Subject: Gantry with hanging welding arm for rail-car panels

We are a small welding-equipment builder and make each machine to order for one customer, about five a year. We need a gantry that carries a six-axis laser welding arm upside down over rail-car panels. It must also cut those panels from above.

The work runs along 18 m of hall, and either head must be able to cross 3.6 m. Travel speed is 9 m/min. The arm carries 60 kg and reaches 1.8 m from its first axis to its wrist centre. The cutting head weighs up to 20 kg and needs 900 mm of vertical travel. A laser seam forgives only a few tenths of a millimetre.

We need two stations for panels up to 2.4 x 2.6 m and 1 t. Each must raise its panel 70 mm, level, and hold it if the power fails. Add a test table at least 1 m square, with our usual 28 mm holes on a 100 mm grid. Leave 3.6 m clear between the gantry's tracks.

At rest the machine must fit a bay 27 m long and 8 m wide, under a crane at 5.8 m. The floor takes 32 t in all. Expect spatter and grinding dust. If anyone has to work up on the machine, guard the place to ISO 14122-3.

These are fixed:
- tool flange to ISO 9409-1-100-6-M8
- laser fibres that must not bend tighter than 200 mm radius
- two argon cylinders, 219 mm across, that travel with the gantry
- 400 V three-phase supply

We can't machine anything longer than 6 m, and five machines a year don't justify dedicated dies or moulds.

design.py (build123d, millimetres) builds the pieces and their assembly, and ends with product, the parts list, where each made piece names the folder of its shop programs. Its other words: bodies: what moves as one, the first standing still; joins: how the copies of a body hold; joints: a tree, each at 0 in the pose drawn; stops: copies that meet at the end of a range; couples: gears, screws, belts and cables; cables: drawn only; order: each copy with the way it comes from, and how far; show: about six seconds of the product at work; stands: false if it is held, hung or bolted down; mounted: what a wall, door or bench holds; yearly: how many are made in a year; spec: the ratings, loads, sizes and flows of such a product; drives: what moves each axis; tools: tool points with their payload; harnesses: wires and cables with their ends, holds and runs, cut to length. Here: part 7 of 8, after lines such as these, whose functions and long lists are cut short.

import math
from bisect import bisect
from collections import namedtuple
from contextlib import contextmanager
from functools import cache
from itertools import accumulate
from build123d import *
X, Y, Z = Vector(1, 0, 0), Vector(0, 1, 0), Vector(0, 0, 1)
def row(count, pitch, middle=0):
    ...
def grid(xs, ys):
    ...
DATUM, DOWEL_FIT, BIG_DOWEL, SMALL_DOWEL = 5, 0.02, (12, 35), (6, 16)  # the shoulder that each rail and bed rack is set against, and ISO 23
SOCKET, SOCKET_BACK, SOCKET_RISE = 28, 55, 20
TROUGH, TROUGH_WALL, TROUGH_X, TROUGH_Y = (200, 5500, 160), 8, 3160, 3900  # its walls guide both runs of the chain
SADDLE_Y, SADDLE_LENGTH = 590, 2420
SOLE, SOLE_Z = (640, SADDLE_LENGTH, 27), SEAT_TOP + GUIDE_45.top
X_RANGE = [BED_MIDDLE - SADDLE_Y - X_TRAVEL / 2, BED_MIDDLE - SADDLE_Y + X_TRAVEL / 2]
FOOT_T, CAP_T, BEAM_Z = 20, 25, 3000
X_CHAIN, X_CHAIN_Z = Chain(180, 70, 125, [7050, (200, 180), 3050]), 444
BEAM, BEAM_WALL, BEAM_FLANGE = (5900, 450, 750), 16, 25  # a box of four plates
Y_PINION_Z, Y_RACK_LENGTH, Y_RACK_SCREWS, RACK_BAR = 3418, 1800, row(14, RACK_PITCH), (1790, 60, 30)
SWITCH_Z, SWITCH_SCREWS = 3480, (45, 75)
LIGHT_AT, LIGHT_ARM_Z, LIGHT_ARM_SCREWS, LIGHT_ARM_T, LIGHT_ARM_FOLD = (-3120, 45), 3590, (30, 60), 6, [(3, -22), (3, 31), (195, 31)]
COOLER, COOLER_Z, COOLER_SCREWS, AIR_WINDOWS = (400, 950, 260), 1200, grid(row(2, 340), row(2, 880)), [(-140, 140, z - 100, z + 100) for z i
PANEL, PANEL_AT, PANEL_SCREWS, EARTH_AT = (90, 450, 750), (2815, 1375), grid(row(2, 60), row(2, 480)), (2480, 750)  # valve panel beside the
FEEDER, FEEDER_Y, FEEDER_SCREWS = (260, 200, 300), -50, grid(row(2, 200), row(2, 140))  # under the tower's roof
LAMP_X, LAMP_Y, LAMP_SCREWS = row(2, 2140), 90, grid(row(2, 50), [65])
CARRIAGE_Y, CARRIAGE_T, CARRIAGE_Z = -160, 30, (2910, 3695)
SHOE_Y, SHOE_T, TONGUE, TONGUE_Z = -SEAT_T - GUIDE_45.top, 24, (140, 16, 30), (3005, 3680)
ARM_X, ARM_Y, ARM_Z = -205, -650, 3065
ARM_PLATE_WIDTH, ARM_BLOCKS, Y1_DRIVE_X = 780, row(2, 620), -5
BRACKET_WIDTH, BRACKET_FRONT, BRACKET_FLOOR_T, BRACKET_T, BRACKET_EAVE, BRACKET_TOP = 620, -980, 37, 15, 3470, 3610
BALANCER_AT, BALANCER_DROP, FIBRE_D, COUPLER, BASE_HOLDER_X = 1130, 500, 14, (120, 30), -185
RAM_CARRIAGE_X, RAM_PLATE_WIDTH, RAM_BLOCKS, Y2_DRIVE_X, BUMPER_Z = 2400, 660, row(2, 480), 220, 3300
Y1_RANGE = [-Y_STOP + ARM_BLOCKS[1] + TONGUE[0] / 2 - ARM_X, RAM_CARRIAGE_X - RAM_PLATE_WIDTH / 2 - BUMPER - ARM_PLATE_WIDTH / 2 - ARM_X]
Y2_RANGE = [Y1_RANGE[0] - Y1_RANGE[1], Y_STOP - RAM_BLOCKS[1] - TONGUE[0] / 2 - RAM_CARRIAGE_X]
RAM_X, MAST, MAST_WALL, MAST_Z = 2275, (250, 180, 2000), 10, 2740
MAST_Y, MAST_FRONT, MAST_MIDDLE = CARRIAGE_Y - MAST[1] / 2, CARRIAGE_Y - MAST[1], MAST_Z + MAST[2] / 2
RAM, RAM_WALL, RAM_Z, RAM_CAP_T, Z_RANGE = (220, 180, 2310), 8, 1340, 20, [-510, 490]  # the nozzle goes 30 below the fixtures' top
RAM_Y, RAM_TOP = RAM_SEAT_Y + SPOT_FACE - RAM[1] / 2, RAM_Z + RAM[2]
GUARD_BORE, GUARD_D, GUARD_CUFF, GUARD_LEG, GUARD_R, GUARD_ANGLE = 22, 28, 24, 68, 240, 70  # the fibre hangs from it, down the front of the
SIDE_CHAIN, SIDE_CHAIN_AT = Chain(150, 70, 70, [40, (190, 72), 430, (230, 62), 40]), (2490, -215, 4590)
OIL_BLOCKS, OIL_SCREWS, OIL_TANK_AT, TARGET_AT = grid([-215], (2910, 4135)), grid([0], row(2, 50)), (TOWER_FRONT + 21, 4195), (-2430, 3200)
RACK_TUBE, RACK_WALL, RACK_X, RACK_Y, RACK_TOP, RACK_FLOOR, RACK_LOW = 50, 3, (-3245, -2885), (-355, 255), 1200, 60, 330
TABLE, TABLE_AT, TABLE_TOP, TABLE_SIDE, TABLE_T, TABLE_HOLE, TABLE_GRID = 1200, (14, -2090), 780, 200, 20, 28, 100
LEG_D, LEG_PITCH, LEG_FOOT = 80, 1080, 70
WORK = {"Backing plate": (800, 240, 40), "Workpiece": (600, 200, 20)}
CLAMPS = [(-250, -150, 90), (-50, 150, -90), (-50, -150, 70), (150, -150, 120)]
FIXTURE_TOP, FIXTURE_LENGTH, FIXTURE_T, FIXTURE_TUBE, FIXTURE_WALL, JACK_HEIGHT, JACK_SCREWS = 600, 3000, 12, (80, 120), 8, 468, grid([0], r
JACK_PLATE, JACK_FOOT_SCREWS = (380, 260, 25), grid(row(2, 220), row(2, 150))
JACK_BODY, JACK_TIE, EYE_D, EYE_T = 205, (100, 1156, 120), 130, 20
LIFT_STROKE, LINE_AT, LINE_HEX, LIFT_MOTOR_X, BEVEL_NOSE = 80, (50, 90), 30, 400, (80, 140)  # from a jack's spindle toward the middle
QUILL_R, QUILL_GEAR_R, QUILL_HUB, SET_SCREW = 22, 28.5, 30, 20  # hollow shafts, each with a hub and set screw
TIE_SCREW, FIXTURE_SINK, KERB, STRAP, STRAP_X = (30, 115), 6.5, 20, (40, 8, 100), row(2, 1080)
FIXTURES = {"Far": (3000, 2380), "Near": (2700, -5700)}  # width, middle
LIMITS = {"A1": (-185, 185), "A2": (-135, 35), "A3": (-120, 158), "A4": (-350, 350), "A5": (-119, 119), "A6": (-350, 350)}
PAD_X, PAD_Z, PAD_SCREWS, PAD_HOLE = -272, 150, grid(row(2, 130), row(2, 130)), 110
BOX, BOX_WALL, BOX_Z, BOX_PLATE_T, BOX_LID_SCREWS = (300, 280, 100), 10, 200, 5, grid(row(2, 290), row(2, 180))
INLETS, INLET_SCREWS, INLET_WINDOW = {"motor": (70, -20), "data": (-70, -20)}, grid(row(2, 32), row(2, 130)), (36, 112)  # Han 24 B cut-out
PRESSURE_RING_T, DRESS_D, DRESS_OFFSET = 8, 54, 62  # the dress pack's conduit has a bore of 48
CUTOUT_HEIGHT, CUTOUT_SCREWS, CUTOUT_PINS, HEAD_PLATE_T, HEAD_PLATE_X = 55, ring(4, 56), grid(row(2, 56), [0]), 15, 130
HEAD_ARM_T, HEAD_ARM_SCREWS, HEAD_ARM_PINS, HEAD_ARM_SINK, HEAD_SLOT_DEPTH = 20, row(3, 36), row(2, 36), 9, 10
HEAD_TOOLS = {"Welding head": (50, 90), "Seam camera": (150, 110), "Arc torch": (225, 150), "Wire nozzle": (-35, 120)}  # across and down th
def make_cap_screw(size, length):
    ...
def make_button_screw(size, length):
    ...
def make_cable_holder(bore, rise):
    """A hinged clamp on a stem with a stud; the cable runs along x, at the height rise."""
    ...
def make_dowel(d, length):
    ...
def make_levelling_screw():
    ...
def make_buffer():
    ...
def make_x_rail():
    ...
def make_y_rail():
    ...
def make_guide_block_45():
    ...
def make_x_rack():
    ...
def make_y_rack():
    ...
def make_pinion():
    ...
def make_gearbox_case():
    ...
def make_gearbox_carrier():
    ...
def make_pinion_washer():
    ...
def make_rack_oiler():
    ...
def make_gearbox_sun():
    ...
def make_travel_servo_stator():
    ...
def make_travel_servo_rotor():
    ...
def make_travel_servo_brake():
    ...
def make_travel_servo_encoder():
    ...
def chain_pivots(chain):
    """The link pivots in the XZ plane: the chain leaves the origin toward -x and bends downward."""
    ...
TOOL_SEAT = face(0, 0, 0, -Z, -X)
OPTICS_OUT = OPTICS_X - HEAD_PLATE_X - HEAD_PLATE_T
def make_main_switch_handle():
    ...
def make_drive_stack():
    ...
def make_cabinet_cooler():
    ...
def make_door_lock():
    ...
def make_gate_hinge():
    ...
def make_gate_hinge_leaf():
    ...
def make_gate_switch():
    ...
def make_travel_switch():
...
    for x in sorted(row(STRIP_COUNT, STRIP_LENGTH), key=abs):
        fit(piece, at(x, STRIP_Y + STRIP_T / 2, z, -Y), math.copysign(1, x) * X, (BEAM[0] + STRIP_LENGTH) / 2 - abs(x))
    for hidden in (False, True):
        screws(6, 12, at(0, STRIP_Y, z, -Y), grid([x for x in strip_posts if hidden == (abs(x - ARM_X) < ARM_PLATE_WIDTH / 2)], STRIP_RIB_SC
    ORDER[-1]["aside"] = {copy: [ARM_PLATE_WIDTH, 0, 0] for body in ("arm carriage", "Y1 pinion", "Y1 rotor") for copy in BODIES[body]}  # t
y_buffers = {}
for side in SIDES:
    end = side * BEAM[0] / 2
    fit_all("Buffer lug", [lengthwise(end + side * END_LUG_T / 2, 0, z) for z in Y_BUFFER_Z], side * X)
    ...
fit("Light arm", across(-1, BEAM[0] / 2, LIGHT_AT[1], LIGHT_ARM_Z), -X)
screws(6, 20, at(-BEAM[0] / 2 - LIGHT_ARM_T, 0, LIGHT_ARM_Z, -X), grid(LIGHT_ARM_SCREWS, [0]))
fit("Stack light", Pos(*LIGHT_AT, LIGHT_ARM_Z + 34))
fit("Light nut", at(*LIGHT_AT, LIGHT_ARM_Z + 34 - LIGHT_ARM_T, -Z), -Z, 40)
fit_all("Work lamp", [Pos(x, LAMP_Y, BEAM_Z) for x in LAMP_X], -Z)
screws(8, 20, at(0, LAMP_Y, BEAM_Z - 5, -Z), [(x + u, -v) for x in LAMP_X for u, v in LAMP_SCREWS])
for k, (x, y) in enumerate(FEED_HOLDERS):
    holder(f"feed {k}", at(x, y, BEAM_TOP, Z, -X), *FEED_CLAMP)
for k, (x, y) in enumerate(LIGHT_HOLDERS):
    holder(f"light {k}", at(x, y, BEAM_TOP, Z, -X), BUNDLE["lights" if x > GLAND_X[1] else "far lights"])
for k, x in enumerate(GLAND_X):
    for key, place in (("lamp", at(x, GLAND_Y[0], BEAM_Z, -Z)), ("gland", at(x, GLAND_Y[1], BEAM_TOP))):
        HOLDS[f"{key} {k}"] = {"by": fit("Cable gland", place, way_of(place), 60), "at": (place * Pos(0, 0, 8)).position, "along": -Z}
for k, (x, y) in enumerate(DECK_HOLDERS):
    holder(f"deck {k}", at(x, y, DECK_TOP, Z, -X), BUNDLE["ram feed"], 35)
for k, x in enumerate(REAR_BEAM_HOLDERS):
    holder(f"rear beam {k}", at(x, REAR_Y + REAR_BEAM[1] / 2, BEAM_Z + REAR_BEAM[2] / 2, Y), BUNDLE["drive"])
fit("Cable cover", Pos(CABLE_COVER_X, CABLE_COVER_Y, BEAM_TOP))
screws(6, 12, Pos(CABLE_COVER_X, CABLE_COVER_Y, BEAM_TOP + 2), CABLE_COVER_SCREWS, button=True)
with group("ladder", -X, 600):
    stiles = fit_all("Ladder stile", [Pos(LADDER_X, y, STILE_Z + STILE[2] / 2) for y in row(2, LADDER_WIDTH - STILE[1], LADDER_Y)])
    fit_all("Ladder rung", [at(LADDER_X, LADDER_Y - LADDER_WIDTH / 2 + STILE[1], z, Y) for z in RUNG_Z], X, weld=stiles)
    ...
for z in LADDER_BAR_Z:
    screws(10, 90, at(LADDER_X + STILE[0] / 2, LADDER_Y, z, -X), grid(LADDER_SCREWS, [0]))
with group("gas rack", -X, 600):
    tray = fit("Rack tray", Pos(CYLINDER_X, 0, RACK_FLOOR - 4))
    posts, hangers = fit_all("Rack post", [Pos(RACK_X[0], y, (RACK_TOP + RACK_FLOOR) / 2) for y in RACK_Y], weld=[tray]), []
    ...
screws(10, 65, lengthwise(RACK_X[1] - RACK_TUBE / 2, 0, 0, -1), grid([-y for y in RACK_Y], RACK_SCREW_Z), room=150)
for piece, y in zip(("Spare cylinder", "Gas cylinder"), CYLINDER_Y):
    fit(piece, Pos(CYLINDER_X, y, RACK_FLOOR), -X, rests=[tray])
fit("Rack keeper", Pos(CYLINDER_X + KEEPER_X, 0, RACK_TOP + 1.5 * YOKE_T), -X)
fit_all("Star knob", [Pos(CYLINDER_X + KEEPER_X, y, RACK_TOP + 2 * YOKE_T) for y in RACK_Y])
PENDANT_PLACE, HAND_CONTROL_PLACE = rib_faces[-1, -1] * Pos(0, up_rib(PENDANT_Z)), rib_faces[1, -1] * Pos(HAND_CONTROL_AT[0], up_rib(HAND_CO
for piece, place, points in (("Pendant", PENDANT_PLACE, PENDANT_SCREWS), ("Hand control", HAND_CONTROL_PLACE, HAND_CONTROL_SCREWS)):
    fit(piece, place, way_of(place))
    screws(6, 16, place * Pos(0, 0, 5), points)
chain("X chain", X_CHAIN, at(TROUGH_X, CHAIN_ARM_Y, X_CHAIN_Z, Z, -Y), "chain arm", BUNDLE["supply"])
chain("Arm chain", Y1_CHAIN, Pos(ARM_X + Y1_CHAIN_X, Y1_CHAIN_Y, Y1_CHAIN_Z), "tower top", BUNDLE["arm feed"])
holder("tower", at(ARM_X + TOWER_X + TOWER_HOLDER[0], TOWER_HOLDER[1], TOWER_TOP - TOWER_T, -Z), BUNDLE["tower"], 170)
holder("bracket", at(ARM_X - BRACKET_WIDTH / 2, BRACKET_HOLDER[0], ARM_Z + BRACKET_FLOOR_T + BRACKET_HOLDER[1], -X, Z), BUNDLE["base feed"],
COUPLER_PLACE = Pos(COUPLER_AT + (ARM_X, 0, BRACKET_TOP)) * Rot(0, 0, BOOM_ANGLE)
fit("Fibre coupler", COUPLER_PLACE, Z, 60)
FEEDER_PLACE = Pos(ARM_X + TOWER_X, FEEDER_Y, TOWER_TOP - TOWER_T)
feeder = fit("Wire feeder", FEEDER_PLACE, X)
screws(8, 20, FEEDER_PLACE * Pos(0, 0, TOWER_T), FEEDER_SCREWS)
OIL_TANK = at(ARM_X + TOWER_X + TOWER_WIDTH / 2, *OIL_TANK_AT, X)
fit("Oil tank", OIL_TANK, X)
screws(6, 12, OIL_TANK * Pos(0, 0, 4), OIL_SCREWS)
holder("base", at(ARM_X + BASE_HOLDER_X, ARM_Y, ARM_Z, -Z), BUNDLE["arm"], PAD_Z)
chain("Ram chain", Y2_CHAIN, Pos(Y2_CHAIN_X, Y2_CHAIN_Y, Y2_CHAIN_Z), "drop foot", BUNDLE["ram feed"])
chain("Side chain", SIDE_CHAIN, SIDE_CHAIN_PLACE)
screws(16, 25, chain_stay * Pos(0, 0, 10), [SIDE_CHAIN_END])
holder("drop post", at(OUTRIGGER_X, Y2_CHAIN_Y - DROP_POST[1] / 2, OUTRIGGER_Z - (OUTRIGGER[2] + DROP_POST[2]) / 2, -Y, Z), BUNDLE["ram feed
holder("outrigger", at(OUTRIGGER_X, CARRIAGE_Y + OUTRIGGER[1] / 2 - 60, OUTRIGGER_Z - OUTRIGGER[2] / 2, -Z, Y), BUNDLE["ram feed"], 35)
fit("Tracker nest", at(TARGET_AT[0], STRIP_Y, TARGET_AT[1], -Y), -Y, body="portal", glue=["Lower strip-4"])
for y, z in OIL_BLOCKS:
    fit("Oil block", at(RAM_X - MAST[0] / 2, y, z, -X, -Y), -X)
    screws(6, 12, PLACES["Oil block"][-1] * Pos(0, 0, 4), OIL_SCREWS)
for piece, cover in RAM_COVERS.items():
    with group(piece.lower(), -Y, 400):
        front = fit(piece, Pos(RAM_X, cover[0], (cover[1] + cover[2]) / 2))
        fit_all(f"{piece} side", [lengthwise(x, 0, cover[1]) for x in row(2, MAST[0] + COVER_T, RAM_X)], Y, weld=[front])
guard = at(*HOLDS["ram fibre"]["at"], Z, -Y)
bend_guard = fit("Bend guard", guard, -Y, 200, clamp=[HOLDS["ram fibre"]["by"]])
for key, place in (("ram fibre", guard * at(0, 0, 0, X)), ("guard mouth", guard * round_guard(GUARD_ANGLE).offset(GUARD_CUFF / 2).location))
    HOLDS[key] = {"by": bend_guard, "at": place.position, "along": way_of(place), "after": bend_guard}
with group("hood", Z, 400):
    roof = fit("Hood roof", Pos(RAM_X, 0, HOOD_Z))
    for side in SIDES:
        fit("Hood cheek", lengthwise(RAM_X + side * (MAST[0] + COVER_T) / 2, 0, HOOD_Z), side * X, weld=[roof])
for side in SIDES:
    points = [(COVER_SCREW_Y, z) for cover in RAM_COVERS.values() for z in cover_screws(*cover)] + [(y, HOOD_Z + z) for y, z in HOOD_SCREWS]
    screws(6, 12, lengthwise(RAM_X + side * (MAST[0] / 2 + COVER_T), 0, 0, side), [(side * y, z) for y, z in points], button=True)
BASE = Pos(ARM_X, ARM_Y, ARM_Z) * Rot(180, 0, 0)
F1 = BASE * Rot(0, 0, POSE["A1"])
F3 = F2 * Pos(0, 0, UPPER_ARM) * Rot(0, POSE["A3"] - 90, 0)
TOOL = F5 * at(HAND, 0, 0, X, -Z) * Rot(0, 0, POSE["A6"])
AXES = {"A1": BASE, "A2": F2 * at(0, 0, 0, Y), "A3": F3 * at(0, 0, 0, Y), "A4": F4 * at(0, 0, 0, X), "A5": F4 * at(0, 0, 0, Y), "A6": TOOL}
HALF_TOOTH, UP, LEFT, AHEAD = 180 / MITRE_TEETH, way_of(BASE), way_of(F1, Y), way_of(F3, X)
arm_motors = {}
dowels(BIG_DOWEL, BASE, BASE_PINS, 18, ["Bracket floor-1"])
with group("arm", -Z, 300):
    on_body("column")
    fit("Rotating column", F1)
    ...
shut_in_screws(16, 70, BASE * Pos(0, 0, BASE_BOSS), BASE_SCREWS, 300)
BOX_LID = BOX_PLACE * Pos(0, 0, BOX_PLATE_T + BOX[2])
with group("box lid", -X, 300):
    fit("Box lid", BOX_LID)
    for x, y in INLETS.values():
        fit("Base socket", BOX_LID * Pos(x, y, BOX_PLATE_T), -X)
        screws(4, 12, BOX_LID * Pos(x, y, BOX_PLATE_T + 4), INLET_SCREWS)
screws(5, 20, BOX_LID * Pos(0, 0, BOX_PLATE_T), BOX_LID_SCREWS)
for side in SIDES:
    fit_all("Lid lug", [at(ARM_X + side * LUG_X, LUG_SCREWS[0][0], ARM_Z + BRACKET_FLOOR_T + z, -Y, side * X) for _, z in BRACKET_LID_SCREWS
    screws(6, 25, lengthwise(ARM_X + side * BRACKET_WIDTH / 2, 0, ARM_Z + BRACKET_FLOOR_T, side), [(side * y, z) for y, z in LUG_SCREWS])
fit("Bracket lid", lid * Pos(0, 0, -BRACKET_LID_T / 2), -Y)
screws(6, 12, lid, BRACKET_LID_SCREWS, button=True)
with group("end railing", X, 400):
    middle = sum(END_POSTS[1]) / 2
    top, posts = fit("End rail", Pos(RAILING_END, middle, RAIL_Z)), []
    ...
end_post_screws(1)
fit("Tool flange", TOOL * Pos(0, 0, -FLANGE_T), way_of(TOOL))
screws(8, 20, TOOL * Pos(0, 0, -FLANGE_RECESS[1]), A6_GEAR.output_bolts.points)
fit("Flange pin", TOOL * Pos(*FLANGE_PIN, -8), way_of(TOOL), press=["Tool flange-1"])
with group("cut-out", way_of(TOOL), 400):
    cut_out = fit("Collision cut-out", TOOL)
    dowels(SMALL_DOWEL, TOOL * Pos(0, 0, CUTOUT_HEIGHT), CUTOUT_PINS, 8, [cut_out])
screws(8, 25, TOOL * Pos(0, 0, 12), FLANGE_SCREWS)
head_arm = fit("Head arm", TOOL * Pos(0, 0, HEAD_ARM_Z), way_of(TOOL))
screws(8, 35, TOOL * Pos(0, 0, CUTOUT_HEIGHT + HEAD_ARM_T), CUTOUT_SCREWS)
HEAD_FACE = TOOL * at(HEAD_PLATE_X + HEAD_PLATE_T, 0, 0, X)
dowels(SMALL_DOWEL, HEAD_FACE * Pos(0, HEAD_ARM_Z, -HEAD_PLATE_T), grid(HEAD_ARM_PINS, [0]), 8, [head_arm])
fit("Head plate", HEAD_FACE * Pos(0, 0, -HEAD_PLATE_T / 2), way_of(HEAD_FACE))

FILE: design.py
screws(8, 25, HEAD_FACE * Pos(0, HEAD_ARM_Z, -HEAD_ARM_SINK), grid(HEAD_ARM_SCREWS, [0]))
for piece in ("Wire nozzle", "Arc torch", "Seam camera", "Welding head"):
    bolts, pins = HEAD_MOUNTS[piece]
    with group(piece.lower(), way_of(HEAD_FACE), 400):
        unit = fit(piece, HEAD_FACE * Pos(*HEAD_TOOLS[piece]))
        dowels(SMALL_DOWEL, HEAD_FACE * Pos(*HEAD_TOOLS[piece]) * TOOL_SEAT.location, pins, 8, [unit])
    screws(6, 25, HEAD_FACE * at(*HEAD_TOOLS[piece], -HEAD_PLATE_T, -Z, -X), bolts)

# ---------------------------------------------------------------- welding table and panel fixtures
on_body("beds")
table = Pos(*TABLE_AT, 0)
with group("table", -Y, 1500):
    top = fit("Table top", table * Pos(0, 0, TABLE_TOP - TABLE_T))
    for piece, angles in (("Table front", (0, 180)), ("Table side", (90, 270))):
        fit_all(piece, [table * Rot(0, 0, a) * at(0, 7.5 - TABLE / 2, TABLE_TOP, -Y) for a in angles], -Z, weld=[top])
    for x, y in grid(row(2, LEG_PITCH), row(2, LEG_PITCH)):
        leg = fit("Table leg", table * Pos(x, y, LEG_FOOT + TABLE_T), -Z, weld=[top])
        fit("Leg plug", table * Pos(x, y, LEG_FOOT), -Z, weld=[leg])
    feet = fit_all("Table foot", [table * Pos(*p) for p in grid(row(2, LEG_PITCH), row(2, LEG_PITCH))], -Z)
backing = fit("Backing plate", table * Pos(-70, 0, TABLE_TOP + WORK["Backing plate"][2] / 2), -Y, 900, rests=[top])
work = fit("Workpiece", table * Pos(-30, 0, TABLE_TOP + WORK["Backing plate"][2] + WORK["Workpiece"][2] / 2), -Y, 900, rests=[backing])
for x, y, angle in CLAMPS:
    fit("Table clamp", table * Pos(x, y, TABLE_TOP) * Rot(0, 0, angle), Z, 70, clamp=[top])
fit("Table pin", table * Pos(-TABLE_GRID / 2, (TABLE_GRID - TABLE) / 2, TABLE_TOP), rests=[top])
LIFT_MOTORS = {}

for word, (width, middle) in FIXTURES.items():
    lift, edge, level = f"{word.lower()} lift", (width - FIXTURE_TUBE[0]) / 2, JACK_HEIGHT + FIXTURE_TUBE[1] / 2
    cross_body, line = f"{lift} shaft", {side: Pos(side * edge, middle, 0) * Rot(0, 0, 90 + 90 * side) for side in SIDES}
    on_body("beds")
    boxes = {-1: on_jack_plate(f"{lift} left box", [("Bevel box", None), ("Bevel box output", f"{lift} left"), ("Bevel box input", cross_body)], line[-1], Z)}
    motor = on_jack_plate(f"{lift} motor", [("Lift motor", None), ("Lift motor shaft", cross_body)], line[-1] * Pos(LIFT_MOTOR_X, 0), Z)
    fit(f"{word} lift shaft", line[-1] * at(BEVEL_NOSE[0] + 5, 0, LINE_AT[1], X), X, 500, cross_body)
    boxes[1] = on_jack_plate(f"{lift} right box", [("Bevel box", None), ("Bevel box reverse output", f"{lift} right"), ("Bevel box input", cross_body)], line[1], X)
    set_screws([*(place * CROSS_AXIS.location for place in line.values()), line[-1] * Pos(LIFT_MOTOR_X, 0) * MOTOR_AXIS.location], cross_body)
    for side, hand in SIDES.items():
        body, jacks = f"{lift} {hand}", []
        for k, y in enumerate(JACK_Y, 1):
            outward = way_of(line[side], math.copysign(1, y) * Y)
            fit("Jack tie", line[side] * Pos(LINE_AT[0], y / 2, JACK_PLATE[2] + JACK_TIE[2] / 2), outward, 200)
            jacks.append(on_jack_plate(f"{body} jack {k}", [("Fixture jack", None), ("Jack worm", body), ("Jack spindle", lift)], line[side] * Pos(0, y), outward))
            screws(8, 16, line[side] * Pos(LINE_AT[0], y / 2, JACK_PLATE[2] + RACK_WALL), TIE_SCREWS)
        axis = line[side] * Pos(0, JACK_Y[0]) * LINE_AXIS.offset(-QUILL_HUB).location
        fit("Line shaft", axis, math.copysign(1, middle) * Y, FIXTURE_LENGTH, body)
        set_screws([line[side] * Pos(0, y) * LINE_AXIS.location for y in (0, *JACK_Y)], body)
        hinge(body, "beds", body, axis)
        COUPLES.append({"follows": body, "drive": lift, "ratio": 360, "between": jacks[0][1:], "unit": True})
    hinge(cross_body, "beds", cross_body, line[-1] * CROSS_AXIS.location)
    COUPLES.append({"follows": cross_body, "drive": f"{lift} left", "ratio": 1, "between": [boxes[-1][2], boxes[-1][1]], "unit": True})
    JOINTS.append({"name": lift, "type": "slide", "on": "beds", "moves": lift, "at": [edge, middle + JACK_Y[1], JACK_BODY], "axis": Z, "range": [0, LIFT_STROKE]})
    STOPS += [{"joint": lift, "at": end, "between": [jacks[0][2], jacks[0][0]]} for end in (0, LIFT_STROKE)]
    DRIVES.append({"joint": lift, "by": motor, "rated": 35000, "peak": 60000, "speed": 2.3, "brake": False})
    LIFT_MOTORS[word] = (motor[0], line[-1] * Pos(LIFT_MOTOR_X, 0), math.copysign(1, middle))
    on_body(lift)
    with group(f"{word.lower()} fixture", Z, 300):
        cross = fit_all(f"{word} fixture rib", [Pos(0, middle + y, level) for y in FIXTURE_RIBS])
        for side in SIDES:
            side_rail = fit("Fixture rail", Pos(side * edge, middle, level), side * X, weld=cross)
            fit_all("Lifting eye", [across(side, width / 2, middle + y, level) for y in row(2, FIXTURE_LENGTH - (100 if word == "Far" else 1100))], side * X, weld=[side_rail])
            fit("Side kerb", Pos(side * (width - KERB) / 2, middle, FIXTURE_TOP - FIXTURE_T / 2), weld=[side_rail])
        if word == "Far":
            fit("Front kerb", Pos(0, middle - (FIXTURE_LENGTH - KERB + 2) / 2, FIXTURE_TOP - FIXTURE_T / 2), weld=cross[:1])
            fit_all("Fixture strap", [Pos(x, middle - (FIXTURE_LENGTH + STRAP[1]) / 2, level) for x in STRAP_X], -Y, weld=cross[:1])
    for side in SIDES:
        screws(8, 25, at(side * edge, middle, JACK_HEIGHT - 15, -Z), [(0, y + v) for y in JACK_Y for _, v in JACK_SCREWS])
        led_in(-Z * 50, -side * X * 400)
    middles, across_one = fixture_strips(width)
    fit_all(f"{word} fixture plate", [Pos(x, middle, FIXTURE_TOP - FIXTURE_T / 2) for x in middles])
    screws(6, 12, Pos(0, middle, FIXTURE_TOP - FIXTURE_SINK), grid([x + u for x in middles for u in across_one], FIXTURE_RIBS))

# ---------------------------------------------------------------- axes, transmissions and drives
JOINTS += [
    {"name": "X", "type": "slide", "on": "beds", "moves": "portal", "at": [0, SADDLE_Y, SOLE_Z], "axis": Y, "range": X_RANGE},
    {"name": "Y1", "type": "slide", "on": "portal", "moves": "arm carriage", "at": [ARM_X, SHOE_Y, Y_PINION_Z], "axis": X, "range": Y1_RANGE},
    {"name": "Y2", "type": "slide", "on": "portal", "moves": "ram carriage", "at": [RAM_CARRIAGE_X, SHOE_Y, Y_PINION_Z], "axis": X, "range": Y2_RANGE, "after": {"Y1": Y1_RANGE[0]}},
    {"name": "Z", "type": "slide", "on": "ram carriage", "moves": "ram", "at": [RAM_X, RAM_Y, RAM_TOP], "axis": Z, "range": Z_RANGE},
]
hinge("Z screw", "ram carriage", "Z screw", SCREW_AXIS)
hinge("A4 rotor", "forearm", "A4 rotor", wrist_motors["A4"])
hinge("A5 cross shaft", "wrist", "A5 cross shaft", a5_cross[0])
hinge("A5 shaft", "wrist", "A5 shaft", AXES["A4"])
hinge("A5 rotor", "forearm", "A5 rotor", wrist_motors["A5"])
hinge("A6 axle", "swing", "A6 axle", a6_axle[0])
hinge("A6 cross shaft", "wrist", "A6 cross shaft", a6_cross[0])
hinge("A6 rotor", "wrist", "A6 rotor", AXES["A4"])
MAIN_AXES = ["X", "Y1", "Y2", "Z", *LIMITS]
JOINTS.sort(key=lambda joint: MAIN_AXES.index(joint["name"]) if joint["name"] in MAIN_AXES else len(MAIN_AXES))
COUPLES += [
    {"follows": "Z screw", "drive": "Z", "ratio": -36, "between": [ball_screw, ball_nut], "unit": True},
    {"follows": "A4 rotor", "drive": "A4 shaft", "between": [a4_motor_pulley, a4_hollow], "belt": a4_motor_belt},
    {"follows": "A5 cross shaft", "drive": "A5 input", "between": [a5_pulley, a5_input_pulley], "belt": a5_belt},
    {"follows": "A5 shaft", "drive": "A5 cross shaft", "ratio": 1, "between": [a5_pinion, a5_wheel]},
    {"follows": "A5 rotor", "drive": "A5 shaft", "between": [a5_motor_pulley, a5_hollow], "belt": a5_motor_belt},
    {"follows": "A6 axle", "drive": "A6 input", "ratio": -1, "between": [a6_axle_gear, a6_wheel]},
    {"follows": "A6 cross shaft", "drive": "A6 axle", "between": [a6_pulley, a6_axle_pulley], "belt": a6_belt},
    {"follows": "A6 rotor", "drive": "A6 cross shaft", "ratio": 1, "between": [a6_pinion, a6_cross_wheel]},
]
STOPS += [{"joint": "X", "at": X_RANGE[end > 0], "between": [soles[1], x_buffers[1, end]]} for end in (-1, 1)] + [
    {"joint": "Y1", "at": Y1_RANGE[0], "between": [SHOES["Arm carriage plate", ARM_BLOCKS[0]], y_buffers[-1]]},
    {"joint": "Y1", "at": Y1_RANGE[1], "between": [arm_plate, y_bumper]},
    {"joint": "Y2", "at": Y2_RANGE[0], "between": [y_bumper, arm_plate]},
    {"joint": "Y2", "at": Y2_RANGE[1], "between": [SHOES["Ram carriage plate", RAM_BLOCKS[1]], y_buffers[1]]},
    {"joint": "Z", "at": Z_RANGE[0], "between": [ram_bumper, ram_stop]},
    {"joint": "Z", "at": Z_RANGE[1], "between": [ram_cap, z_bumper]},
]
# rated torque = motor torque x ratio x 0.8 at most, and no more than the reducer bears
RATINGS = {"A1": (3000, 7800, 128), "A2": (3700, 9300, 102), "A3": (1800, 4900, 128), "A4": (300, 600, 260), "A5": (260, 600, 245), "A6": (150, 390, 322)}
DRIVES.append({"joint": "Z", "by": z_motor, "rated": 3900, "peak": 9000, "speed": 167, "brake": True})
for axis, (rated, peak, speed) in RATINGS.items():
    DRIVES.append({"joint": axis, "by": arm_motors[axis], "rated": rated, "peak": peak, "speed": speed, "brake": True, **({"with": "A4"} if axis in ("A5", "A6") else {})})

RAISED = {"A2": -4, "A3": 25, "A5": -16}

# ---------------------------------------------------------------- wiring
# 400 V 3-phase 32 A: from the shop's isolator through the X chain to the drive stack, which holds the fuses and two safety contactors.
# PE: with the mains to the stack, from there to the portal's earth stud, and in every motor cable to the carriage or link that bears the motor.
# 24 V 20 A: the stack's own supply, fused by circuit, for brakes (1 A each), resolver board (0.1 A), lamps (1.7 A each), valves, stack light, switches and controls.
# X left, X right, Y1, Y2, Z: a 400 V 12 A servo drive and a brake output each; a hybrid cable carries the motor, and brake and encoder on twisted pairs with screens of their own
# (HIPERFACE DSL: the 110 ohm pair also feeds the encoder).
# A1 to A6: a servo drive and a brake output each, through the base's motor socket; resolvers to the board in the base, then RS-485 to the stack.
# Wire feeder: two 24 V 4 A motor outputs with their own supply, by way of the valve panel; the same cable serves the seam camera and the collision cut-out.
# These open the contactors and shut the laser, each on two channels: both stop buttons, the hall's stop buttons along the beds, the door interlocks of the cell round the beds,
# the deck's gate switch, the collision cut-out and the four overtravel switches of X and Y. With a door open, the axes move only at teaching speed while the pendant's enabling switch is held.
# Z and the arm stop by their feedback, ahead of their end stops.
# Cabinet cooler: 400 V 2 A from the stack. The beam switch has its own water from the valve panel.
# Fixture lifts: 400 V 1.6 A each, from reversing contactors in the cell's own cabinet, behind the same stop circuit.
# Laser, chiller, arc source and compressor stand apart. Light comes by fibre to the beam switch in the stack, and goes on to either head.
# Weld current, water, air and cutting gas come through the X chain, and argon from the cylinder, to the valve panel, and go on to wire feeder and cutting head.
# The arc source's return lead is clamped to the work.
def socket(copy, by, place, **more):
    return {"on": copy, "by": by, "at": place.position, "out": way_of(place), "row": way_of(place, X), **more}


def stack_socket(side, x, z, by, **more):
    return socket(stack, by, CABINET_PLACE * at(x, side * 445, z, side * Y), keyed="coding pins", **more)


def motor_socket(key, number=0, rearward=False, **more):
    stator, size, place = MOTORS[key]
    middle = Pos(size.sockets[number], size.square / 2 + SOCKET_RISE, SOCKET_BACK - size.length)
    plug = "M23 9" if len(size.sockets) == 1 else ("M23 6", "M17 6")[number]
    return socket(stator, plug, place * middle * at(0, 0, 0, -Z if rearward else Y) * Pos(0, 0, SOCKET / 2), keyed="cut length", **more)


def held(*prefixes):
    return {key: hold for key, hold in HOLDS.items() if key.rstrip(" 0123456789") in prefixes}


def pin_number(pins, k):
    """pins: the first of a row, or each core's own."""
    return str(pins[k] if isinstance(pins, tuple) else pins + k)


def cable(kind, start, end, cores, first_pin=1, tag="", far_pin=1):
    return {"kind": kind, "from": start, "to": end, "cores": [[f"{tag}{net}", pin_number(first_pin, k), pin_number(far_pin, k), colour, amps] for k, (net, colour, amps) in enumerate(cores)]}


def motor_cores(amps):
    return [("U", "brown", amps), ("V", "black", amps), ("W", "grey", amps), ("PE", "green-yellow", 0), ("BRAKE+", "red", 1), ("BRAKE-", "blue", 1)]


def axis_cable(axis, start, first_pin):
    cores = motor_cores(6.5)[:4] + [("BRAKE+", "red 0.75 mm2", 1), ("BRAKE-", "blue 0.75 mm2", 1), ("DSL+", "white 0.34 mm2", 0.2), ("DSL-", "violet 0.34 mm2", 0.2)]
    return {**cable("8x1.5 screened hybrid servo chain cable, brake and 110 ohm data pairs twisted and screened separately", start, axis, cores, first_pin, f"{axis} "), "d": 12.5}


def fibre(start, end):
    return {"kind": "fibre", "d": FIBRE_D - 2, "from": start, "to": end}


def hose(start, end, d):
    return {"kind": "PU hose", "d": d, "from": start, "to": end}


def weld_lead(start, end):
    return {"kind": "welding lead, chain cable", "d": 17, "from": start, "to": end, "amps": 250}  # 70 mm2


def panel_port(side, z):
    """A multi-coupling on the valve panel's front or rear end."""
    return socket(valve_panel, "mould", PANEL_PLACE * at(0, side * PANEL[1] / 2, z, side * Y))


def tied(*via):
    return {"via": list(via), "cover": "ties"}


def points(frame, *local):
    return [list((frame * Pos(*p)).position) for p in local]


def through(prefix, *lengths):
    """A row of numbered holders, with the free lengths between them."""
    return [f"{prefix} 0", *(item for k, length in enumerate(lengths, 1) for item in (length, f"{prefix} {k}"))]


M23_POWER = (1, 2, 6, 3, 4, 5)  # phases, PE and brake on a six-pole M23 power plug, whose third contact is the earth of its shell
M12_BUS = (1, 3, 2, 4)  # IEC 61076-2-101, A-coded: 24 V on 1 and 0 V on 3
MAINS = [("L1", "brown", 30), ("L2", "black", 30), ("L3", "grey", 30), ("N", "blue", 3), ("PE", "green-yellow", 0)]
STOP = [("STOP1", "brown", 0.1), ("STOP1 BACK", "white", 0.1), ("STOP2", "black", 0.1), ("STOP2 BACK", "grey", 0.1)]
GUARD, ENABLE = ([(net.replace("STOP", name), colour, 0.1) for (net, _, _), colour in zip(STOP, ("pink", "violet", "orange", "turquoise"))] for name in ("GUARD", "ENABLE"))
THREE_PHASE = [("L1", "brown", 2), ("L2", "black", 2), ("L3", "grey", 2), ("PE", "green-yellow", 0)]
SWITCH = [("+24V", "brown", 0.1), ("SAFE1", "white", 0.02), ("GND", "blue", 0.1), ("SAFE2", "black", 0.02)]
FEED = [("M1+", "red", 4), ("M1-", "blue", 4), ("M2+", "brown", 4), ("M2-", "black", 4)]
BUS = [("+24V", "red", 0.5), ("GND", "blue", 0.5), ("A", "green", 0.05), ("B", "yellow", 0.05)]
LAMP, TIERS = [("+24V", "brown", 1.7), ("GND", "blue", 1.7)], [("RED", "red", 0.1), ("AMBER", "yellow", 0.1), ("GREEN", "green", 0.1), ("GND", "blue", 0.3)]
MODULAR, CONDUIT, FIBRE_SLEEVE = {"amps": 16, "mm2": 2.5}, "conduit 36", "yellow sleeve"
ARM_AXES = list(LIMITS)
ARM_MOTORS = dict(zip(ARM_AXES, [(2.5, 9)] * 2 + [(1.5, 6.5)] + [(0.75, 3)] * 3))  # mm2, amps
MOTOR_TAILS = {"A1": ("axis", 265, 255), "A2": ("lug", 380, 415), "A3": ("front", 365, 345), "A4": ("rear", 330, 345), "A5": ("rear", 345, 328), "A6": ("rear", 370, 367)}
SIDE_CHAIN_WAY = points(SIDE_CHAIN_PLACE, *[(p.X, 0, p.Y) for p in chain_pivots(SIDE_CHAIN)[2::2]])
GUARD_WAY = points(guard, *[tuple(round_guard(angle).origin) for angle in range(0, GUARD_ANGLE, 20)])
PENDANT_COIL = points(PENDANT_PLACE, *[(190 * math.cos(k * math.pi / 4) - 20, 190 * math.sin(k * math.pi / 4) - 470, 70 - 3 * k) for k in range(4, 21)])
MOTOR_INLET, DATA_INLET = (BOX_LID * Pos(*INLETS[key], BOX_PLATE_T) for key in ("motor", "data"))

HARNESSES = [
    {"name": "Supply",
     "ends": {"shop": {"by": "open", "at": [TROUGH_X, TROUGH_Y - 2 * TROUGH[1] - 100, TROUGH_WALL + X_CHAIN.height // 2], "out": [0, 1, 0]}, "mains": stack_socket(1, 160, 200, "M40 6"), "beam": stack_socket(1, 160, 100, "mould"),
              "stack": stack_socket(1, 60, 160, "heavy-duty 32", **MODULAR), "X right": motor_socket("X right", rearward=True),
              "control": socket("Hand control-1", "M12 8", HAND_CONTROL_PLACE * at(0, -88, 30, -Y)), "media": panel_port(1, 430)},
     "holds": {**held("trough", "chain arm", "right column", "right saddle"), "fork": {"at": [2800, 1930, 3330], "along": [1, 0, -2]}},
     "runs": [tied("shop", 5581, *through("trough", 5501)), {"via": ["trough 1", 10938, "chain arm"], "chain": True},
              tied("chain arm", 2965, [3050, -400, 510], [2890, -150, 580], [2900, 500, 540], [2910, 1100, 580], *through("right column", 1402), 895, [2900, 1700, 2930], "fork"),
              ["fork", 350, "mains"], ["fork", 340, "beam"], ["fork", 410, "stack"], tied("fork", 490, "media"), ["X right", 620, "right column 0"],
              ["right column 0", 1100, [2920, 1400, 620], *through("right saddle", 1612), 485, [2850, -680, 520], "control"]],
     "cables": [cable("5x10 chain cable", "shop", "mains", MAINS), fibre("shop", "beam"), weld_lead("shop", "media"), *[hose("shop", "media", 10)] * 4,  # water out and back, air, cutting gas
                cable("12x0.5 screened twisted-pair chain cable", "shop", "stack", STOP + GUARD + BUS, 6, "cell "),
                axis_cable("X right", "stack", 13), cable("8x0.25 screened cable", "stack", "control", STOP + BUS, 21, "control ")]},

    {"name": "Left side",
     "ends": {"stack": stack_socket(1, -60, 160, "heavy-duty 32", **MODULAR), "argon": panel_port(1, 620), "regulator": socket("Gas cylinder-1", "fitting", PLACES["Gas cylinder"][0] * GAS_OUTLET.location),
              **{f"switch {k}": socket(f"Travel switch-{k + 1}", "lead", place * at(-30, 0, 32, -X)) for k, place in enumerate(TRAVEL_SWITCHES)},
              "X left": motor_socket("X left", rearward=True), "pendant": socket("Pendant-1", "M12 12", PENDANT_PLACE * at(-80, -125, 45, -Y))},
     "holds": held("rear beam", "left column", "left saddle"),
     "runs": [tied("stack", 845, [2360, 1880, 3300], [2250, 1720, 3080], *through("rear beam", 1002, 1002, 1002, 1402), 835, [-2780, 1680, 2940], "left column 1", 1402, "left column 0"), ["X left", 620, "left column 0"],
              ["left column 0", 1100, [-2900, 1400, 620], *through("left saddle", 1612), 3325, [-2850, -660, 560], *PENDANT_COIL[::-1], "pendant"],
              ["left saddle 1", 290, "switch 0"], ["left column 0", 1115, [-2900, 1650, 600], "switch 1"],
              ["regulator", 1680, [-2890, 520, 1250], [-2880, 1200, 950], "left column 0"], ["rear beam 0", 1595, [2250, 1740, 3060], [2330, 1940, 3350], [2650, 1850, 3800], "argon"]],
     "cables": [axis_cable("X left", "stack", 1), cable("12x0.25 screened twisted-pair cable", "stack", "pendant", STOP + ENABLE + BUS, 9, "pendant "), hose("regulator", "argon", 8),
                *(cable("4x0.5 cable", "stack", f"switch {k}", SWITCH, 21 + 4 * k, f"X{k} ") for k in range(2))]},
    {"name": "Valves",
     "ends": {"stack": stack_socket(1, 160, 330, "M23 12"), "panel": socket(valve_panel, "M23 12", PANEL_PLACE * at(0, PANEL[1] / 2, 530, Y))},
     "runs": [["stack", 400, "panel"]],
     "cables": [cable("12x0.75 screened cable", "stack", "panel", FEED + STOP + BUS, 1, "head ")]},
    {"name": "Cooler",
     "ends": {"stack": stack_socket(1, -60, 330, "M23 6"), "cooler": socket(cooler, "lead", COOLER_PLACE * at(60, -COOLER[1] / 2, 160, -Y))},
     "runs": [["stack", 470, "cooler"]],
     "cables": [cable("4x1.5 cable", "stack", "cooler", THREE_PHASE, M23_POWER, "cooler ")]},
    {"name": "Beam switch water",
     "ends": {"stack": stack_socket(1, 60, 330, "mould"), "panel": panel_port(1, 700)},
     "runs": [["stack", 535, "panel"]],
     "cables": [hose("panel", "stack", 8)] * 2},
    *({"name": f"{word} lift",
       "ends": {"motor": socket(motor, "lead", place * at(25, 40 * way, 165, way * Y)), "shop": {"by": "open", "at": (place * Pos(25, 600 * way, 8)).position, "out": -way * Y}},
       "runs": [["motor", 605, "shop"]],
       "cables": [cable("4x1.5 cable", "shop", "motor", THREE_PHASE, 1, f"{word.lower()} lift ")]} for word, (motor, place, way) in LIFT_MOTORS.items()),
    {"name": "Earth",
     "ends": {"stack": socket(stack, "screw", CABINET_PLACE * at(-140, -445, 235, -Y)), "stud": {"on": earth_stud, "by": "ring M8", "at": (EARTH_PLACE * Pos(0, 0, 8)).position, "out": -X, "row": Z}},
     "runs": [["stack", 450, "stud"]],
     "wires": [["PE", "stack.1", "stud.1", "10 mm2 green-yellow"]]},
    {"name": "Lights", "after": "Cable cover-1",
     "ends": {"stack": stack_socket(-1, 200, 600, "heavy-duty 16", **MODULAR), "light": socket("Stack light-1", "lead", at(*LIGHT_AT, LIGHT_ARM_Z + 4, -Z)),
              "switch": socket("Limit switch-1", "M12 4", at(-BEAM[0] / 2 - 30, -10, SWITCH_Z, Y)), "gate": socket("Gate switch-1", "lead", GATE_SWITCH * at(-12, 0, 12, -X)),
              **{f"{word} lamp": socket(f"Work lamp-{k + 1}", "screw", at(LAMP_X[k], LAMP_Y + 11, BEAM_Z - 30, Y)) for k, word in enumerate(SIDES.values())}},
     "holds": held("light", "gland", "lamp"),
     "runs": [tied("stack", 770, [2590, 500, 3840], *through("light", 751, 1051, 1051, 1051, 1001)), ["light 5", 840, [-2970, 385, 3775], [-3060, 300, 3600], [-3100, 130, 3500], "light"],
              ["light 5", 740, [-2965, 380, 3772], [-2995, 300, 3620], "switch"], ["light 5", 335, "gate"],
              ["light 1", 580, [930, 420, 3820], "gland 1", 845, "lamp 1", 245, "right lamp"], ["light 3", 240, [-840, 420, 3820], "gland 0", 845, "lamp 0", 245, "left lamp"]],
     "cables": [cable("4x0.5 cable", "stack", "light", TIERS), cable("4x0.5 cable", "stack", "switch", SWITCH, 5, "left "), cable("4x0.5 cable", "stack", "gate", SWITCH, 13, "gate "),
                cable("2x0.75 cable", "stack", "left lamp", LAMP, 9), cable("2x0.75 cable", "stack", "right lamp", LAMP, 11)]},
    {"name": "Right switch", "after": "Cable cover-1",
     "ends": {"stack": stack_socket(-1, 250, 535, "M12 4"), "switch": socket("Limit switch-2", "M12 4", at(BEAM[0] / 2 + 30, -10, SWITCH_Z, Y))},
     "runs": [["stack", 1040, [2890, 660, 3640], [2980, 450, 3540], "switch"]],
     "cables": [cable("4x0.5 cable", "stack", "switch", SWITCH, 1, "right ")]},
    {"name": "Ram feed", "after": "Side chain-1",
     "ends": {"stack": stack_socket(-1, 200, 350, "heavy-duty 16", **MODULAR), "beam": stack_socket(-1, -15, 540, "mould"), "Y2": motor_socket("Y2"), "Z": motor_socket("Z", rearward=True, exit=[0, 1, 0]),
              "head": socket(cutting_head, "mould", CUT_HEAD_PLACE * at(0, -200, 70, -Y)), "media": panel_port(-1, 100), "signal": stack_socket(-1, -140, 350, "M12 4"),
              "hoses": socket(cutting_head, "mould", CUT_HEAD_PLACE * at(-49, 110, 70, -Y)), "sensor": socket(cutting_head, "M12 4", CUT_HEAD_PLACE * at(80, 50, 55, -Y))},
     "holds": held("deck", "drop foot", "drop post", "outrigger", "ram fibre", "guard mouth", "ram"),
     "runs": [["stack", 820, "deck 0"], ["beam", 895, "deck 0"], ["media", 1120, [2800, 820, 3300], [2650, 660, 3280], "deck 0"], ["signal", 580, "deck 0"],
              tied(*through("deck", 1004, 842)), {"via": ["deck 2", 3325, "drop foot"], "chain": True}, tied("drop foot", 620, [2250, 450, 3850], "drop post", 605, "outrigger"),
              ["outrigger", 545, [RAM_X, CARRIAGE_Y, 4600], [RAM_X, MAST_FRONT, 4595], "Z"], ["outrigger", 1835, [2470, -70, 4660], [2550, -180, 4650], *SIDE_CHAIN_WAY, "Y2"],
              {"via": ["outrigger", 685, [2205, CARRIAGE_Y, 4628], "ram fibre", 373, *GUARD_WAY, "guard mouth", 3140, [2110, -1060, 4060], [1970, -1370, 3500], [1990, -1330, 2800],
                       [2055, -1010, 2270], [2170, -740, 2040], "ram"], "cover": FIBRE_SLEEVE},
              ["ram", 250, "head"], ["ram", 580, "hoses"], ["ram", 485, "sensor"]],
     "cables": [axis_cable("Y2", "stack", 1), axis_cable("Z", "stack", 9), fibre("beam", "head"), cable("4x0.25 screened chain cable", "signal", "sensor", BUS, M12_BUS, "height ", M12_BUS),
                *(hose("media", "hoses", d) for d in (8, 6, 6))]},  # cutting gas, water out and back
    {"name": "Arm feed", "after": "@box lid",
     "ends": {"stack": stack_socket(-1, 200, 470, "heavy-duty 48", **MODULAR), "beam": stack_socket(-1, 120, 535, "mould"), "Y1": motor_socket("Y1", rearward=True),
              "motors": socket("Base socket-1", "heavy-duty 36", MOTOR_INLET * Pos(0, 0, 30), exit=[0, 0, 1], **MODULAR),
              "data": socket("Base socket-2", "heavy-duty 6", DATA_INLET * Pos(0, 0, 30), exit=[0, 0, 1], **MODULAR),
              "coupler": socket("Fibre coupler-1", "mould", COUPLER_PLACE * at(-COUPLER[0] / 2, 0, COUPLER[1], -X)),
              "media": panel_port(-1, 660), "signal": socket(valve_panel, "M23 12", PANEL_PLACE * at(0, -PANEL[1] / 2, 500, -Y)), "feeder": socket(feeder, "mould", FEEDER_PLACE * at(FEEDER[0] / 2, -30, -200, X)),
              "control": socket(feeder, "M23 12", FEEDER_PLACE * at(FEEDER[0] / 2, 30, -110, X))},
     "holds": held("feed", "tower top", "tower", "bracket"),
     "runs": [tied("stack", 775, "feed 0"), ["beam", 820, "feed 0"], tied("media", 1400, [2790, 420, 3870], "feed 0"), ["signal", 1330, [2780, 520, 3820], "feed 0"], tied("tower top", 705, "feeder"), ["tower top", 540, "control"],
              tied(*through("feed", 850, 1050, 840)), {"via": ["feed 3", 3515, "tower top"], "chain": True},
              {"via": ["tower top", 960, [20, 170, 4270], [110, -40, 4170], [20, -235, 4085], "tower", 930, [-480, -300, 3900], "bracket", 550, "motors"], "cover": "braid"},
              ["bracket", 620, "data"], ["bracket", 980, [-640, -560, 3240], [-600, -680, 3295], [-480, -690, 3305], [-250, -680, 3440], "Y1"],
              {"via": ["tower top", 1620, [60, 180, 4260], [120, 30, 4120], [-90, -170, 4035], [-105, -330, 4030], [-70, -560, 3760], "coupler"], "cover": FIBRE_SLEEVE}],
     "cables": [*(cable(f"6x{size} screened chain cable", "stack", "motors", motor_cores(amps), 6 * n + 1, f"{axis} ", 6 * n + 1) for n, (axis, (size, amps)) in enumerate(ARM_MOTORS.items())),
                axis_cable("Y1", "stack", 37), cable("4x0.5 screened chain cable", "stack", "data", BUS, 45), fibre("beam", "coupler"),
                cable("12x0.75 screened chain cable", "signal", "control", FEED + STOP + BUS, 1, "head "),
                weld_lead("media", "feeder"), *[hose("media", "feeder", 8)] * 4]},  # argon, cross-jet air, water out and back
    {"name": "Board lead", "after": "@arm",
     "ends": {"board": {"board": "Resolver board-1", "ref": "J1"}, "inlet": socket("Base socket-2", "JST XH 4", DATA_INLET * at(0, 0, -12, -Z))},
     "runs": [{"via": ["board", 140, "inlet"], "cover": "twisted"}],
     "wires": [[net, f"board.{k}", f"inlet.{k}", f"AWG24 {colour}", amps] for k, (net, colour, amps) in enumerate(BUS, 1)]},
    {"name": "Arm", "after": "@arm",
     "ends": {**{f"{axis} inlet": socket("Base socket-1", "Mega-Fit 2x3" if axis < "A4" else "Mini-Fit 2x3", MOTOR_INLET * at(0, y, -12, -Z), keyed="coding ribs") for axis, y in zip(ARM_AXES, row(6, 18))},
              **{f"{axis} board": {"board": "Resolver board-1", "ref": f"J{n}", "keyed": "cut length"} for n, axis in enumerate(ARM_AXES, 2)},
              **{f"{axis} {what}": motor_socket(axis, n, axis == "A1", **({"exit": AHEAD} if axis > "A3" else {"exit": -LEFT} if axis == "A2" else {})) for axis in ARM_AXES for n, what in enumerate(("motor", "resolver"))}},
     "holds": held("base", "axis", "lug", "rim", "link", "side", "front", "rear"),
     "runs": [*([f"{axis} inlet", length, *points(BASE, (PAD_X + 5, -22, PAD_Z + z)), "base"] for axis, z, length in zip(ARM_AXES, row(6, 12, -8), (230, 230, 235, 245, 255, 265))),
              *([f"{axis} board", 270, *points(BASE, (PAD_X - 5, y, PAD_Z + 30)), "base"] for axis, y in zip(ARM_AXES, row(6, -7, 8))),
              ["base", 1640, *points(BASE, (-70, -55, 115), (60, -165, 75), (205, -30, 50), (120, 160, 50), (-30, 140, 105), (-25, 40, 220), (0, 0, 340), (0, 0, 520)), "axis"],  # a coil in the drum spreads A1's twist
              tied("axis", 450, *points(F1, (-10, -85, 905), (-20, -175, 780)), "rim"), ["axis", 540, *points(F1, (5, 90, 915), (25, 200, 760), (80, 225, 695)), "lug"],
              {"via": ["rim", 770, *points(F1, (200, -400, 730), (330, -410, 880)), *through("link", 271), 1500, *points(F3, (60, -410, 70)), "side"], "cover": CONDUIT},
              {"via": ["side", 790, *points(F3, (530, -240, 220), (380, -30, 275)), "front", 292, "rear"], "cover": "braid"},
              *([hold, length, f"{axis} {what}"] for axis, (hold, *lengths) in MOTOR_TAILS.items() for what, length in zip(("motor", "resolver"), lengths))],
     "cables": [*(cable(f"6x{size} screened torsion robot cable", f"{axis} inlet", f"{axis} motor", motor_cores(amps), 1, f"{axis} ", M23_POWER) for axis, (size, amps) in ARM_MOTORS.items()),
                *(cable("6x0.14 screened torsion robot cable", f"{axis} board", f"{axis} resolver", [(net, colour, 0.03) for net, colour in zip(("EXC", "VMID", f"SIN{n}", "VMID", f"COS{n}", "VMID"), ("red", "blue", "green", "yellow", "white", "brown"))])
                  for n, axis in enumerate(ARM_AXES, 1))]},
]


def led(body, frame, point, way):
    return [body, (frame * Pos(*point)).position, way_of(frame, Vector(way).normalized())]


def dress_clamp(key, x=0, way=X):
    return led(*DRESS_HOLDS[key], (x, 0, 0), way)


def head_hose(d, tool, reach, bulge):
    return {"d": d, "finish": "black rubber", "through": [
        dress_clamp("side", 14), led("forearm", F3, (620, -385 - bulge, 230 + bulge / 2), (1, 0.3, 0.3)), led("flange", HEAD_FACE, (-60, bulge - 15, -285), (1, 0.1, 0.2)),
        led("flange", HEAD_FACE, (reach, bulge - 30, -110), (0.3, 0.2, 1)), led("flange", HEAD_FACE * Pos(*HEAD_TOOLS[tool]), *HOSE_INLETS[tool])]}


# The process fibre runs freely over the balancer's saddle. The dress pack (torch lead, wire, gas, water, camera and cut-out leads, 43 across together) runs unbroken in its own conduit
# from the feeder round A1 and through the four twin holders to the forearm, and fans out to the head.
WORLD = Location()
HOSE_INLETS = {"Arc torch": ((0, -80, 35), Y), "Seam camera": ((0, -105, 35), Y), "Welding head": ((30, -90, OPTICS_OUT), -X)}

CABLES = [
    {"d": FIBRE_D, "finish": "#e3cf22 plastic", "through": [
        led("arm carriage", COUPLER_PLACE, (COUPLER[0] / 2, 0, COUPLER[1]), X), led("arm carriage", COUPLER_PLACE, (200, 0, COUPLER[1]), X), led("arm carriage", WORLD, (-130, -1200, 3300), (0, -0.4, -1)),
        led("arm carriage", WORLD, (-220, -1560, 2885), (-0.4, -1, 0)), led("arm carriage", BALANCER_PLACE, (0, 0, -BALANCER_DROP), -X), led("arm carriage", WORLD, (-620, -2020, 2950), -Z),
        led("forearm", WORLD, (-395, -1990, 2165), (1, 0, -0.8)), led("forearm", WORLD, (60, -2000, 2035), (1, 0, -0.15)), led("flange", HEAD_FACE * Pos(*HEAD_TOOLS["Welding head"]), (0, -650, OPTICS_OUT), Y)]},
    {"d": DRESS_D, "finish": "black plastic", "through": [
        led("arm carriage", FEEDER_PLACE, (-FEEDER[0] / 2, -50, -200), -X), led("arm carriage", WORLD, (-610, -520, 3560), (-0.4, -0.4, -1)), led("arm carriage", WORLD, (-710, -680, 2650), (0, -0.2, -1)),
        led("column", F1, (-130, 300, 800), (-1, -1, 0)), led("column", F1, (-330, 0, 700), (0, -1, -0.2)), led("column", F1, (-170, -190, 690), (1, -0.6, 0.1)), dress_clamp("rim", way=-X),
        led("column", F1, (130, -490, 790), (1, -0.2, 0.6)), dress_clamp("link 0"), dress_clamp("link 1"), led("forearm", F3, (-130, -540, 130), (0.4, -0.1, 1)),
        led("forearm", F3, (130, -500, 290), (1, 0.4, 0)), dress_clamp("side", -14), dress_clamp("side", 14)]},
    head_hose(26, "Arc torch", 250, 30), head_hose(14, "Seam camera", 150, 5), head_hose(16, "Welding head", 200, -15),
    {"d": 10, "finish": "black rubber", "through": [dress_clamp("side", 14), led("flange", HEAD_FACE * Pos(*HEAD_TOOLS["Wire nozzle"]), (0, -110, 40), Y)]},
    {"d": 5, "finish": "black rubber", "through": [dress_clamp("side", 14), led("flange", TOOL, (-90, -140, 10), (1, 0.6, 0.2)), led("flange", TOOL, (0, -42, 28), Y)]},  # collision cut-out
    {"d": 22, "finish": "black rubber", "through": [led("arm carriage", OIL_TANK, (0, -155, 35), -Y), led("arm carriage", OIL_TANK, (50, -232, 0), -Z), led("arm carriage", OIL_TANK, (70, BRACKET_TOP - OIL_TANK_AT[1], -80), -Y)]},  # oil lines
    {"d": 6, "finish": "black plastic", "through": [led("ram carriage", PLACES["Oil block"][1], (-15, -17, 20), -Y), led("ram carriage", PLACES["Oil block"][0], (-15, 17, 20), -Y)]},
]

if __name__ == "__main__":
    assembly = Compound(children=[
        *[place * make_sleeper() for place in PLACES["Sleeper"]],  # Sleeper
        *[place * make_bed_girder() for place in PLACES["Bed girder"]],  # Bed girder
        *[place * make_rail_seat() for place in PLACES["Rail seat"]],  # Rail seat
        *[place * make_rack_seat() for place in PLACES["Rack seat"]],  # Rack seat
        *[place * make_cover_post() for place in PLACES["Cover post"]],  # Cover post
        *[place * make_buffer_stand() for place in PLACES["Buffer stand"]],  # Buffer stand
        *[place * make_levelling_screw() for place in PLACES["Levelling screw"]],  # Levelling screw
        *[place * make_x_rack() for place in PLACES["X rack"]],  # X rack
        *[place * make_cap_screw(8, 35) for place in PLACES["Screw M8x35"]],  # Screw M8x35
        *[place * make_splice_plate() for place in PLACES["Splice plate"]],  # Splice plate
        *[place * make_cap_screw(16, 35) for place in PLACES["Screw M16x35"]],  # Screw M16x35
        *[place * make_dowel(12, 35) for place in PLACES["Dowel 12x35"]],  # Dowel 12x35
        *[place * make_x_rail() for place in PLACES["X rail"]],  # X rail
        *[place * make_cap_screw(12, 40) for place in PLACES["Screw M12x40"]],  # Screw M12x40
        *[place * make_chain_trough() for place in PLACES["Chain trough"]],  # Chain trough
        *[place * make_glide_bar() for place in PLACES["Glide bar"]],  # Glide bar
        *[place * make_cap_screw(8, 20) for place in PLACES["Screw M8x20"]],  # Screw M8x20
        *[place * make_guide_block_45() for place in PLACES["Guide block 45"]],  # Guide block 45
        *[place * make_saddle_sole() for place in PLACES["Saddle sole"]],  # Saddle sole
        *[place * make_saddle_wall() for place in PLACES["Saddle wall"]],  # Saddle wall
        *[place * make_saddle_rib() for place in PLACES["Saddle rib"]],  # Saddle rib
        *[place * make_saddle_deck() for place in PLACES["Saddle deck"]],  # Saddle deck
        *[place * make_cap_screw(10, 40) for place in PLACES["Screw M10x40"]],  # Screw M10x40
        *[place * make_plough() for place in PLACES["Plough"]],  # Plough
        *[place * make_cap_screw(8, 25) for place in PLACES["Screw M8x25"]],  # Screw M8x25
        *[place * make_rack_oiler() for place in PLACES["Rack oiler"]],  # Rack oiler
        *[place * make_cap_screw(6, 12) for place in PLACES["Screw M6x12"]],  # Screw M6x12
        *[place * make_gearbox_case() for place in PLACES["Gearbox case"]],  # Gearbox case
        *[place * make_gearbox_carrier() for place in PLACES["Gearbox carrier"]],  # Gearbox carrier
        *[place * make_gearbox_sun() for place in PLACES["Gearbox sun"]],  # Gearbox sun
        *[place * make_pinion() for place in PLACES["Pinion"]],  # Pinion
        *[place * make_pinion_washer() for place in PLACES["Pinion washer"]],  # Pinion washer
        *[place * make_travel_servo_stator() for place in PLACES["Travel servo stator"]],  # Travel servo stator
        *[place * make_travel_servo_rotor() for place in PLACES["Travel servo rotor"]],  # Travel servo rotor
        *[place * make_travel_servo_brake() for place in PLACES["Travel servo brake"]],  # Travel servo brake
        *[place * make_travel_servo_encoder() for place in PLACES["Travel servo encoder"]],  # Travel servo encoder
        *[place * make_column_foot() for place in PLACES["Column foot"]],  # Column foot
        *[place * make_column() for place in PLACES["Column"]],  # Column
        *[place * make_buttress_cheek() for place in PLACES["Buttress cheek"]],  # Buttress cheek
        *[place * make_buttress_face() for place in PLACES["Buttress face"]],  # Buttress face
        *[place * make_buttress_cap() for place in PLACES["Buttress cap"]],  # Buttress cap
        *[place * make_column_cap() for place in PLACES["Column cap"]],  # Column cap
        *[place * make_knee_web() for place in PLACES["Knee web"]],  # Knee web
        *[place * make_knee_brace() for place in PLACES["Knee brace"]],  # Knee brace
        *[place * make_cap_screw(16, 40) for place in PLACES["Screw M16x40"]],  # Screw M16x40
        *[place * make_rear_foot() for place in PLACES["Rear foot"]],  # Rear foot
        *[place * make_rear_column() for place in PLACES["Rear column"]],  # Rear column
        *[place * make_rear_gusset() for place in PLACES["Rear gusset"]],  # Rear gusset
        *[place * make_rear_cap() for place in PLACES["Rear cap"]],  # Rear cap
        *[place * make_cable_holder(23, 30) for place in PLACES["Cable holder 23x30"]],  # Cable holder 23x30
        *[place * make_cable_holder(14, 70) for place in PLACES["Cable holder 14x70"]],  # Cable holder 14x70
        *[place * make_chain_arm() for place in PLACES["Chain arm"]],  # Chain arm
        *[place * make_cable_holder(7, 70) for place in PLACES["Cable holder 7x70"]],  # Cable holder 7x70
        *[place * make_travel_switch() for place in PLACES["Travel switch"]],  # Travel switch
        *[place * make_cap_screw(6, 16) for place in PLACES["Screw M6x16"]],  # Screw M6x16
        *[place * make_buffer() for place in PLACES["Buffer"]],  # Buffer
        *[place * make_cap_screw(10, 30) for place in PLACES["Screw M10x30"]],  # Screw M10x30
        *[place * make_bed_skirt() for place in PLACES["Bed skirt"]],  # Bed skirt
        *[place * make_button_screw(6, 12) for place in PLACES["Button screw M6x12"]],  # Button screw M6x12
        *[place * make_skirt_joiner() for place in PLACES["Skirt joiner"]],  # Skirt joiner
        *[place * make_tread_cover() for place in PLACES["Tread cover"]],  # Tread cover
        *[place * make_beam_sole() for place in PLACES["Beam sole"]],  # Beam sole
        *[place * make_beam_web() for place in PLACES["Beam web"]],  # Beam web
        *[place * make_beam_top() for place in PLACES["Beam top"]],  # Beam top
        *[place * make_diaphragm() for place in PLACES["Diaphragm"]],  # Diaphragm
        *[place * make_beam_end() for place in PLACES["Beam end"]],  # Beam end
        *[place * make_beam_seat() for place in PLACES["Beam seat"]],  # Beam seat
        *[place * make_rack_bar() for place in PLACES["Rack bar"]],  # Rack bar
        *[place * make_strip_rib() for place in PLACES["Strip rib"]],  # Strip rib
        *[place * make_beam_tie() for place in PLACES["Beam tie"]],  # Beam tie
        *[place * make_deck_bearer() for place in PLACES["Deck bearer"]],  # Deck bearer
        *[place * make_rear_beam() for place in PLACES["Rear beam"]],  # Rear beam
        *[place * make_cap_screw(16, 45) for place in PLACES["Screw M16x45"]],  # Screw M16x45
        *[place * make_y_rail() for place in PLACES["Y rail"]],  # Y rail
        *[place * make_y_rack() for place in PLACES["Y rack"]],  # Y rack
        *[place * make_top_strip() for place in PLACES["Top strip"]],  # Top strip
        *[place * make_deck_plate() for place in PLACES["Deck plate"]],  # Deck plate
        *[place * make_button_screw(8, 20) for place in PLACES["Button screw M8x20"]],  # Button screw M8x20
        *[place * make_long_rail() for place in PLACES["Long rail"]],  # Long rail
        *[place * make_railing_post() for place in PLACES["Railing post"]],  # Railing post
        *[place * make_railing_stub() for place in PLACES["Railing stub"]],  # Railing stub
        *[place * make_railing_foot() for place in PLACES["Railing foot"]],  # Railing foot
        *[place * make_long_toe_board() for place in PLACES["Long toe board"]],  # Long toe board
        *[place * make_end_rail() for place in PLACES["End rail"]],  # End rail
        *[place * make_end_toe_board() for place in PLACES["End toe board"]],  # End toe board
        *[place * make_gate_post() for place in PLACES["Gate post"]],  # Gate post
        *[place * make_cap_screw(10, 20) for place in PLACES["Screw M10x20"]],  # Screw M10x20
        *[place * make_gate() for place in PLACES["Gate"]],  # Gate
        *[place * make_gate_hinge() for place in PLACES["Gate hinge"]],  # Gate hinge
        *[place * make_gate_hinge_leaf() for place in PLACES["Gate hinge leaf"]],  # Gate hinge leaf
        *[place * make_gate_switch() for place in PLACES["Gate switch"]],  # Gate switch
        *[place * make_cabinet_floor() for place in PLACES["Cabinet floor"]],  # Cabinet floor
        *[place * make_plinth() for place in PLACES["Plinth"]],  # Plinth
        *[place * make_cabinet_front() for place in PLACES["Cabinet front"]],  # Cabinet front
        *[place * make_cabinet_post() for place in PLACES["Cabinet post"]],  # Cabinet post
        *[place * make_cabinet_back() for place in PLACES["Cabinet back"]],  # Cabinet back
        *[place * make_cabinet_sill() for place in PLACES["Cabinet sill"]],  # Cabinet sill
        *[place * make_cap_screw(8, 120) for place in PLACES["Screw M8x120"]],  # Screw M8x120
        *[place * make_drive_stack() for place in PLACES["Drive stack"]],  # Drive stack
        *[place * make_main_switch_handle() for place in PLACES["Main switch handle"]],  # Main switch handle
        *[place * make_cabinet_cooler() for place in PLACES["Cabinet cooler"]],  # Cabinet cooler
        *[place * make_cap_screw(8, 16) for place in PLACES["Screw M8x16"]],  # Screw M8x16
        *[place * make_cabinet_door() for place in PLACES["Cabinet door"]],  # Cabinet door
        *[place * make_door_gasket() for place in PLACES["Door gasket"]],  # Door gasket
        *[place * make_door_lock() for place in PLACES["Door lock"]],  # Door lock
